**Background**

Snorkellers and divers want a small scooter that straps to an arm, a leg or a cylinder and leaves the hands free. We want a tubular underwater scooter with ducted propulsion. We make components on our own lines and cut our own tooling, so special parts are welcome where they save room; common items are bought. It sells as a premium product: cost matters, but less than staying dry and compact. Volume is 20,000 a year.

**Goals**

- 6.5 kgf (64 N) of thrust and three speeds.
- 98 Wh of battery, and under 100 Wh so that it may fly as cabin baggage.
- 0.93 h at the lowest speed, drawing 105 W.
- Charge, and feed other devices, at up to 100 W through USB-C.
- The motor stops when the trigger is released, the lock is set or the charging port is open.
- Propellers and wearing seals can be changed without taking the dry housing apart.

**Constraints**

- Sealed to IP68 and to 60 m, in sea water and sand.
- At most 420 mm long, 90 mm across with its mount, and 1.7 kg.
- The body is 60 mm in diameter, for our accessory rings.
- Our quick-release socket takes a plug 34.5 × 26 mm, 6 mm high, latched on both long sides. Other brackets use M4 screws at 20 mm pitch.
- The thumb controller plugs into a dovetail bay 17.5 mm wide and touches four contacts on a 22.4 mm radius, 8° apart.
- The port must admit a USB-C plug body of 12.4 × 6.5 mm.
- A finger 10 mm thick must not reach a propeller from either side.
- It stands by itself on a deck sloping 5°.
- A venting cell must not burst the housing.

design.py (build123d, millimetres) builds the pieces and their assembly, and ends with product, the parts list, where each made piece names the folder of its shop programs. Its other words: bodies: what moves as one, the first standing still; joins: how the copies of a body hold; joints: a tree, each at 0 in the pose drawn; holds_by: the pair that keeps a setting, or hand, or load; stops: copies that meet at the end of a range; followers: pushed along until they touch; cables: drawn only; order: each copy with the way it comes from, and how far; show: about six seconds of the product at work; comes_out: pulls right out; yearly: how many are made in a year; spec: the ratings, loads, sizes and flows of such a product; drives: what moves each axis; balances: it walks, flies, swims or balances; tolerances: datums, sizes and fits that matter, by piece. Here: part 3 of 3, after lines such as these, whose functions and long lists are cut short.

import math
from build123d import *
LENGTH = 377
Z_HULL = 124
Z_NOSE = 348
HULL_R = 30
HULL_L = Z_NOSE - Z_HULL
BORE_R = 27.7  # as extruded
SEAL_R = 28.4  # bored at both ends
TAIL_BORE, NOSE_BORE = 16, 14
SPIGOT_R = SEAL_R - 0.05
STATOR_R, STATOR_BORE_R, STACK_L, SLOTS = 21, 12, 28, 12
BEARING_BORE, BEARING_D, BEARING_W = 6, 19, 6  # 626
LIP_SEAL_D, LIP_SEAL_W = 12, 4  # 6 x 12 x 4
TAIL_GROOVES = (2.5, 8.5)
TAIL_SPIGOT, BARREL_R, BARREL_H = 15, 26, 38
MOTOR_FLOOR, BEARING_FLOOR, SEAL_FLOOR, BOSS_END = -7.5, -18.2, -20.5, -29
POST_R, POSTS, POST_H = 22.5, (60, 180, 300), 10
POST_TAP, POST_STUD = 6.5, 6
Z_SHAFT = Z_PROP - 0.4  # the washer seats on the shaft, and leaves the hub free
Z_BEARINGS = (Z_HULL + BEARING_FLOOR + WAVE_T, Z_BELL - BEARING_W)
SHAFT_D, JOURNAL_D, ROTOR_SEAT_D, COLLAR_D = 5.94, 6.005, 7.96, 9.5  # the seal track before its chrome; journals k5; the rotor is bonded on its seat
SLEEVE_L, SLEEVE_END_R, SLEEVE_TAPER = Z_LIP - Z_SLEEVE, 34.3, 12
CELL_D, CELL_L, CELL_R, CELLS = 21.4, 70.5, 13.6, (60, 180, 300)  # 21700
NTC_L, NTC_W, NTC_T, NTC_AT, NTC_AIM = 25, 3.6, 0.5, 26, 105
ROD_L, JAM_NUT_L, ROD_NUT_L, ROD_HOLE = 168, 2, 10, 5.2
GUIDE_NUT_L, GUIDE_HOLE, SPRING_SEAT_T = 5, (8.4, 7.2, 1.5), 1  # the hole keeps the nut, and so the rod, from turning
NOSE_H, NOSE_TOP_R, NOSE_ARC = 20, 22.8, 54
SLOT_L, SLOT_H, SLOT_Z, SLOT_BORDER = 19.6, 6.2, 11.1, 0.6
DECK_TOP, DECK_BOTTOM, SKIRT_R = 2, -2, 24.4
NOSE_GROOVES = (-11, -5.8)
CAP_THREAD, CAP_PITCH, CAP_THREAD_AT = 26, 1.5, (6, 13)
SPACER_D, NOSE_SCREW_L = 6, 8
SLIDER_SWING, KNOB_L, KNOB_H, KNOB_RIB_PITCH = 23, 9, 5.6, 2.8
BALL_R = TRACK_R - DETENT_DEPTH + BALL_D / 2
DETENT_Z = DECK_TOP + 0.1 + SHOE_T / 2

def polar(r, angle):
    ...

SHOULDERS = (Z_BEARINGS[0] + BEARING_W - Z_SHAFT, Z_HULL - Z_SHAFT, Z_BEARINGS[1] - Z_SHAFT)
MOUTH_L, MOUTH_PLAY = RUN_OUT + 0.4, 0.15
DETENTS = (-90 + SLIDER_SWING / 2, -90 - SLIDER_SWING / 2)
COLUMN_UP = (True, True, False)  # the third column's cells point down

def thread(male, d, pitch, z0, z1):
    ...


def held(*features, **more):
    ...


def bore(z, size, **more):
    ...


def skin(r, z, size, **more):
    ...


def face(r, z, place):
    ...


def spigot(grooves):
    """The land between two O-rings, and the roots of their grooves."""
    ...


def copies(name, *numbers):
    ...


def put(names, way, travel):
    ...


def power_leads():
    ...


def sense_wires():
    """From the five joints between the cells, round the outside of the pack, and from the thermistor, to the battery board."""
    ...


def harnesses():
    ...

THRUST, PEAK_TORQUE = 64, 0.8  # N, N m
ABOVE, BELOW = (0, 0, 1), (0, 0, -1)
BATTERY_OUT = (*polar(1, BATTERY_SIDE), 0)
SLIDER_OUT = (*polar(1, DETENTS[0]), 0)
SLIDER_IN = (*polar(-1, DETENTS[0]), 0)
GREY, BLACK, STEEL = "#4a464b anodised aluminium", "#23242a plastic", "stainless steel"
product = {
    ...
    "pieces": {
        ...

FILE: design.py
        "Rod sleeve": {"bought": "heat-shrink sleeve 4.8 mm, polyolefin", "material": "HDPE", "finish": "black plastic", "grams": 0.8},  # cross-linked
        "Guide nut": {"bought": "hexagon spacer nut M4 x 5, 7 across flats", "material": "stainless steel 304",
                      "finish": STEEL, "grams": 1.2, "threads": [thread(False, 4, 0.7, 0, GUIDE_NUT_L)]},
        "Disc spring": {"bought": "disc spring EN 16983 C 16, 16 x 8.2 x 0.4, free 0.9, 130 N at 0.65", "material": "spring steel", "finish": "blackened steel", "grams": 0.47},
        "Spring seat": {"bought": "large washer ISO 7093 M4, 4.3 x 12 x 1", "material": "stainless steel 304", "finish": STEEL, "grams": 0.8},
        "Lock nut": {"bought": "ISO4032 M4"},
        "Pack washer": {"bought": "penny washer 4.3 x 20 x 1.2", "material": "stainless steel 304", "finish": STEEL, "grams": 2.8},
        "Jam nut": {"bought": "ISO4035 M4"},
        "Coupling nut": {"bought": "hexagon coupling nut M4 x 10", "material": "stainless steel 304",
                         "finish": STEEL, "grams": 2.5, "threads": [thread(False, 4, 0.7, 0, ROD_NUT_L)]},
        "Deck spacer": {"bought": "spacer sleeve 4.3 x 6 x 4", "material": "stainless steel 316", "finish": STEEL, "grams": 0.4},
        "Standoff": {"bought": "hexagon standoff M3 x 10, male-female", "material": "brass", "finish": "brass", "grams": 1.8,
                     "threads": [thread(True, 3, 0.5, 0, -POST_STUD), thread(False, 3, 0.5, POST_H, POST_H - POST_TAP)]},
        "Motor screw, thread lock": {"bought": "ISO7380 M3x8"},
        "Nose screw": {"bought": "flanged button head screw ISO 7380-2 M4 x 8, pin-in-hex security drive, with a nylon patch", "material": "stainless steel 316",
                       "finish": STEEL, "grams": 1.4, "threads": [thread(True, 4, 0.7, 0, -NOSE_SCREW_L)]},
        "Board screw": {"bought": "TAPPING 2.2x6.5"},
        "Cage screw, thread lock": {"bought": "ISO10642 M3x10", "material": "stainless steel 316", "finish": STEEL},
        "Block screw, thread lock": {"bought": "ISO10642 M4x8", "material": "stainless steel 316", "finish": STEEL},
        "Propeller pin": {"bought": "ISO2338 2.5x12", "material": "stainless steel 316", "finish": STEEL},
        "Propeller washer": {"bought": "ISO7089 M4", "material": "stainless steel 316", "finish": STEEL},
        "Propeller screw, thread lock": {"bought": "ISO7380 M4x8", "material": "stainless steel 316", "finish": STEEL},
    },
    "bodies": {
        "hull": ["Hull-1"],
        "rotor": ["Shaft-1", "Motor rotor-1", *copies("Bearing inner ring", 1, 2), "Spinner-1",
                  "Propeller pin-1", "Propeller-1", "Propeller washer-1", "Propeller screw, thread lock-1"],
        "slider": ["Slider-1", "Magnet-1", "Detent plunger-1"],
        "ball": ["Detent ball-1"],
        "cap": ["Port cap-1", "Cap magnet-1", "Cap O-ring-1"],
    },

    "joins": [
        ["Motor stator-1", "Tail bulkhead-1", "glue"],  # thermal epoxy
        ["Motor rotor-1", "Shaft-1", "glue"],  # retaining compound, good for 20 N m
        *[[ring_, "Shaft-1", "press"] for ring_ in copies("Bearing inner ring", 1, 2)],
        *[[seal, "Tail bulkhead-1", "press"] for seal in copies("Shaft seal", 1, 2)],
        ["Finger guard-1", "Intake cage-1", "snap"],
        *[["Light ring-1", other, "glue"] for other in ("Nose bulkhead-1", "Nose-1")],  # in a dummy hull, which sets the shell's height
        ["USB-C socket-1", "Port board-1", "solder"],
        ["USB-C socket-1", "Nose bulkhead-1", "glue"],  # potted
        ["Detent plunger-1", "Slider-1", "glue"],  # with the magnet's epoxy; a press would crack the thin shoe
        *[[f"Gap pad-{n}", f"Cell-{n}", "glue"] for n in range(1, 7)],  # self-adhesive
        *[[f"Insulating ring-{n}", f"Cell-{n}", "glue"] for n in range(1, 7)],  # self-adhesive
        *[[terminal_, "Battery board-1", "solder"] for terminal_ in copies("Feed terminal", 1, 2)],
        ["Cell thermistor-1", "Cell-4", "glue"],
        *[[board, "End holder-1", "glue"] for board in ("Battery board-1", "Control board-1")],  # a bead of silicone
        ["Magnet-1", "Slider-1", "glue"],  # potted all round against sea water
        ["Cap magnet-1", "Port cap-1", "glue"],
        *[[pin, other, how] for pin in copies("Contact pin", 1, 2, 3, 4) for other, how in (("Nose bulkhead-1", "glue"), ("Port board-1", "solder"))],
        # pulsed laser spots, not seams: through the end holders' holes, on each cell before the tiers meet, and from the side on the links' tips
        *[[f"Cell {strip}", f"Cell-{n}", "weld"] for n, strip in enumerate(("tab-1", "bridge-1", "bridge-1", "bridge-2", "tab-2", "bridge-2"), 1)],
        *[[f"Cell link-{n}", f"Cell-{n}", "weld"] for n in range(1, 7)],
        *[[*copies("Cell link", n, n + 3), "weld"] for n in (1, 2, 3)],
    ],
    "joints": [
        {"name": "propeller", "type": "hinge", "on": "hull", "moves": "rotor", "at": [0, 0, Z_HULL], "axis": [0, 0, 1]},
        # locked at 0, free to run at the other end; it has no pin, and slides on an arc between the track and the shell
        {"name": "lock slider", "type": "hinge", "on": "hull", "moves": "slider", "at": [0, 0, Z_NOSE + SLOT_Z], "axis": [0, 0, -1], "range": [0, SLIDER_SWING],
         "holds_by": ["Detent ball-1", "Nose bulkhead-1"]},
        {"name": "detent", "type": "slide", "on": "slider", "moves": "ball",
         "at": [*polar(BALL_R, DETENTS[0]), Z_NOSE + DETENT_Z], "axis": list(SLIDER_OUT), "range": [0, 0.45]},
        {"name": "port cap", "type": "screw", "on": "hull", "moves": "cap", "at": [0, 0, Z_NOSE + NOSE_H],
         "axis": [0, 0, 1], "pitch": CAP_PITCH, "range": [0, 2520], "comes_out": True,
         "holds_by": ["Cap O-ring-1", "Nose bulkhead-1"]},
    ],
    "stops": [{"joint": "lock slider", "at": at, "between": ["Slider-1", "Nose-1"]} for at in (0, SLIDER_SWING)],
    "followers": [{"joint": "detent", "between": ["Detent ball-1", "Nose bulkhead-1"], "toward": -1}],
    # 64 N take 7300 rpm, 0.53 N m and 460 W, for the 12 minutes that a charge then lasts; it turns anticlockwise, seen from the nose
    "drives": [{"joint": "propeller", "by": ["Motor stator-1", "Motor rotor-1"], "rated": 0.5, "peak": PEAK_TORQUE, "speed": 45000}],
    "balances": True,  # it swims, and the swimmer holds it up; ashore it stands on its feet on a slope of 7 degrees at most
    # Rails
    #   Cells, 18 to 25.2 V, 23 A, and 26 A near 18 V (35 A for a second): six cells in series, to the battery board by two 1.5 mm2 leads, with five sense wires
    #   Pack, the same behind a 40 A fuse and the cut-off transistors: to the driver by two 50 A screw terminals, ring lugs and 1.5 mm2 leads,
    #     and 5 A to the control board by the four-wire link, whose two data lines cross the cut-off through optocouplers
    #   Port, 5 to 20 V, 5 A either way: from the control board's charger, through its port switch, to the USB-C socket by a 0.5 mm2 pair
    #   3.3 V, 15 mA, always on: made from the pack or from the port, on the control board for its controller and on the port board for its Hall switches
    #   VCONN, 3.3 V, 33 mA: switched by the control board onto the free CC line while it reads the marker of a 5 A cable
    #   12 V, 30 mA, and 3.3 V: made on the driver for its gates and controller, behind a switch that the control board closes only in use
    # Motor, 28 A (42 A for a second): the driver's three half bridges, by three 1.5 mm2 leads; its back voltage tells its angle, and it has no brake
    # Throttle and wake line: from the control board to the driver by a four-core cable; without it the driver stops
    # Trigger contacts, lock and cap Hall switches, lamps and the socket's CC lines: port board to control board by the eleven-core harness
    # The trigger itself is on the thumb controller, an accessory that plugs onto the four contact pins; they are read wet, by short pulses with no direct current
    #   A closed contact gives 20 to 55 mV during the pulse. More is open, and less is a fault, so a broken core or a lost pulse stops the motor
    # Standby: the pack stays on and gives 0.25 mA, two years on a charge; unlocking the slider or a charger wakes the controller
    # Flat, and as shipped: the battery board opens the pack and shuts down; a charger feeds the control board, which boots it through the link
    # Stop: letting go of the trigger, locking the slider or taking the cap off ends the throttle, and the battery board opens the pack on a fault
    # Thermistors: on a cell, the driver and the control board; the throttle is cut back from 55 C at the cell, and charging waits for 45 C
    # Shunts: one each on the battery board and the driver, two at the charger
    "cables": [*power_leads(), *sense_wires(), *harnesses()],
    "order": [
        {"put": ["Tail bulkhead-1"]},
        put(["Motor stator-1", "Motor winding-1"], ABOVE, 50),
        put("Wave spring-1", ABOVE, 60),
        {"group": "rotor", "steps": [
            {"put": ["Shaft-1"]},
            put("Motor rotor-1", ABOVE, 42),
            put(["Bearing inner ring-1", "Bearing outer ring-1"], BELOW, 72),
            put(["Bearing inner ring-2", "Bearing outer ring-2"], ABOVE, 10)]},
        put("@rotor", ABOVE, 122),
        put("End bell-1", ABOVE, 12),
        put(copies("Motor screw, thread lock", 1, 2, 3, 4), ABOVE, 12),
        put("Shaft seal-1", BELOW, 62),  # its hollow is packed with waterproof grease, which the second seal shuts in
        put("Shaft seal-2", BELOW, 58),
        put(copies("Hull O-ring", 1, 2), ABOVE, 45),
        put("Thermal pad-1", ABOVE, 10),
        put("Driver board-1", ABOVE, 10),  # the motor's three leads are soldered from above, with the board lifted off its pad
        put(copies("Standoff", 1, 2, 3), ABOVE, 12),
        {"group": "spine", "steps": [
            {"put": ["Centre rod-1"]},
            put("Guide nut-1", BELOW, 12),
            put("Rod sleeve-1", ABOVE, 160),
            put("Foam pad-1", ABOVE, 162),  # it holds the rod up until the pack is clamped
            put("Pack plate-1", BELOW, 12),
            *[put(spring, BELOW, 9) for spring in copies("Disc spring", 1, 2, 3)],  # in series, the first with its rim on the plate
            put("Spring seat-1", BELOW, 7),
            put("Lock nut-1", BELOW, 6)]},  # tight on the seat and the guide nut, which leaves the springs free
        put("@spine", ABOVE, 15),
        put(copies("Motor screw, thread lock", 5, 6, 7), ABOVE, 12),
        *[{"group": f"cell {n}", "steps": [{"put": [f"Cell-{n}"]}, put(f"Insulating ring-{n}", ABOVE if way else BELOW, 3), *[put(f"Cell link-{n}", BELOW, 5)] * (n > 3)]}
          for n, way in enumerate(COLUMN_UP * 2, 1)],
        {"group": "battery board", "steps": [
            {"put": ["Battery board-1"]},
            put(copies("Feed terminal", 1, 2), BATTERY_OUT, 6)]},
        {"group": "top", "steps": [
            {"put": ["Top holder-1"]},
            put(["Cell tab-2", "Cell bridge-2"], BELOW, 12)]},
        {"group": "pack", "steps": [
            {"put": ["End holder-1"]},
            put(["Cell tab-1", "Cell bridge-1"], ABOVE, 15),
            *[put(f"@cell {n}", ABOVE, 15) for n in (1, 2, 3)],
            put("Middle holder-1", ABOVE, 15),
            put(copies("Cell link", 1, 2, 3), ABOVE, 15),
            *[put(f"@cell {n}", ABOVE, 15) for n in (4, 5, 6)],
            put("Cell thermistor-1", (*polar(1, CELLS[0] + NTC_AIM), 0), 2),
            put("@battery board", ABOVE, 8),
            put("Control board-1", ABOVE, 8),
            put("@top", ABOVE, 15),  # the pack is turned over and set into it, so that both strips stay in their pockets
            *[put(copies("Gap pad", n, n + 3), (*polar(1, a), 0), 8) for n, a in enumerate(CELLS, 1)]]},
        put("@pack", ABOVE, 160),
        put(copies("Feed lug", 1, 2), BATTERY_OUT, 8),  # the pack is shut down
        put(copies("Terminal screw", 1, 2), BATTERY_OUT, 10),  # 0.5 N m
        put("Foam pad-2", ABOVE, 12),
        put("Pack washer-1", ABOVE, 10),
        put("Jam nut-1", ABOVE, 10),
        put("Coupling nut-1", ABOVE, 10),  # gauged from the tail's flange to end 0.75 short of the deck, and locked by the jam nut
        put("Hull-1", ABOVE, 225),
        {"group": "shell", "steps": [
            {"put": ["Slider-1"]},
            put("Magnet-1", SLIDER_IN, 8),
            put(["Detent plunger-1", "Detent ball-1"], SLIDER_IN, 10),
            {"put": ["Nose-1"], "path": [[3.7 * v for v in SLIDER_OUT], [0, 0, 20]]}]},
        {"group": "port", "steps": [
            {"put": ["Port board-1"]},
            put("USB-C socket-1", ABOVE, 8)]},
        {"group": "nose", "steps": [
            {"put": ["Nose bulkhead-1"]},
            put(copies("Contact pin", 1, 2, 3, 4), ABOVE, 12),
            put("@port", BELOW, 20),
            put(copies("Board screw", 1, 2, 3), BELOW, 15),
            put(copies("Hull O-ring", 3, 4), BELOW, 15),
            put("@shell", ABOVE, 20),
            put("Light ring-1", ABOVE, 10)]},
        put("@nose", ABOVE, 20),  # its two plugs go in first
        put("Deck spacer-1", ABOVE, 22),
        put("Screw O-ring-1", ABOVE, 20),
        put("Nose screw-1", ABOVE, 30),  # it draws the nut up to the spacer, which bears its 1 N m, and so loads the disc springs
        put("Valve O-ring-1", (1, 0, 0), 6),
        put("Relief valve-1", (1, 0, 0), 12),  # after the leak test through its hole
        put("Intake cage-1", BELOW, 85),
        put(copies("Cage screw, thread lock", 1, 2, 3, 4), BELOW, 80),
        put("Tail cone-1", BELOW, 72),
        put("Finger guard-1", BELOW, 65),
        {"put": ["Spinner-1"], "from": [0, 0, -1], "travel": 55},
        {"put": ["Propeller pin-1"], "path": [[14, 0, 0], [0, 0, -35]]},  # greased and slipped in; it falls out once the propeller is off
        put("Propeller-1", BELOW, 36),
        put("Propeller washer-1", BELOW, 15),
        put("Propeller screw, thread lock-1", BELOW, 22),  # 0.6 N m
        put("Duct sleeve-1", BELOW, 42),
        put("Nozzle-1", BELOW, 18),
        put("Mount block-1", (1, 0, 0), 10),
        put(copies("Block screw, thread lock", 1, 2), (1, 0, 0), 16),
        {"group": "cap", "steps": [
            {"put": ["Port cap-1"]},
            put("Cap magnet-1", BELOW, 8),
            put("Cap O-ring-1", BELOW, 18)]},
        put("@cap", ABOVE, 20),
    ],
    "show": [
        {"move": {"port cap": 1440}, "seconds": 1},
        {"move": {"port cap": 0}, "seconds": 1},
        {"move": {"lock slider": SLIDER_SWING}, "seconds": 0.7},
        {"light": True, "seconds": 0.5},
        {"move": {"propeller": 3600}, "seconds": 3, "steady": True},
        {"move": {"lock slider": 0}, "seconds": 0.6},
    ],
    "tolerances": {
        "Hull": held(*[bore(z, "H8", ra=0.8) for z in (TAIL_BORE / 2, HULL_L - NOSE_BORE / 2)], face(HULL_R - 0.6, 0, 0.1), face(HULL_R - 0.6, HULL_L, 0.05),
                     datums=[[0, (BORE_R + SEAL_R) / 2, HULL_L - NOSE_BORE], [0, SEAL_R, HULL_L - NOSE_BORE / 2]]),
        "Tail bulkhead": held(bore(BEARING_FLOOR + BEARING_W / 2, "H7", position=0.05, ra=0.8), bore(STACK_L / 2, "H8", position=0.05),
                              bore(SEAL_FLOOR - LIP_SEAL_W, "H8", position=0.05, ra=1.6), *spigot(TAIL_GROOVES),
                              face(BEARING_D / 2 - 1, BEARING_FLOOR, 0.1), face(BARREL_R - 3, BARREL_H, 0.05)),
        "End bell": held(bore(-BEARING_W / 2, "H7", position=0.05, ra=0.8), skin(STATOR_R - 0.02, -1, "h8", position=0.05), face(BEARING_D / 2 - 1, 0, 0.05)),
        "Shaft": held(skin(SHAFT_D / 2, Z_HULL + SEAL_FLOOR - LIP_SEAL_W - Z_SHAFT, "h8", ra=0.4), skin(ROTOR_SEAT_D / 2, SHOULDERS[1] + STACK_L / 2, "h8"),
                      *[skin(JOURNAL_D / 2, z - Z_SHAFT + BEARING_W / 2, "js5", ra=0.4) for z in Z_BEARINGS],
                      *[face(JOURNAL_D / 2 + 0.4, z, 0.05) for z in SHOULDERS[::2]]),
        "Nose bulkhead": held(*spigot(NOSE_GROOVES), face(SPACER_D, DECK_BOTTOM, 0.15), datums=[[0, SKIRT_R + 2, -NOSE_BORE], [0, SPIGOT_R, 1.5 - NOSE_BORE]]),
        "Duct sleeve": held(*[bore(z, "H10") for z in (MOUTH_L / 2, SLEEVE_L - MOUTH_L / 2)]),
    },
    # watts and run_hours are those of the lowest of the three speeds
    "spec": {"size": [None, 70, LENGTH], "grams": 1400, "volts": 21.6, "watts": 105, "run_hours": 0.93, "ip": 68, "depth_m": 60, "rpm": 7500,
             "loads": [{"on": "Mount block-1", "newtons": THRUST, "way": [0, 0, -1]}, {"on": "Propeller-1", "newtons": THRUST, "way": [0, 0, 1]},
                       {"joint": "propeller", "newton_metres": PEAK_TORQUE}]},
}
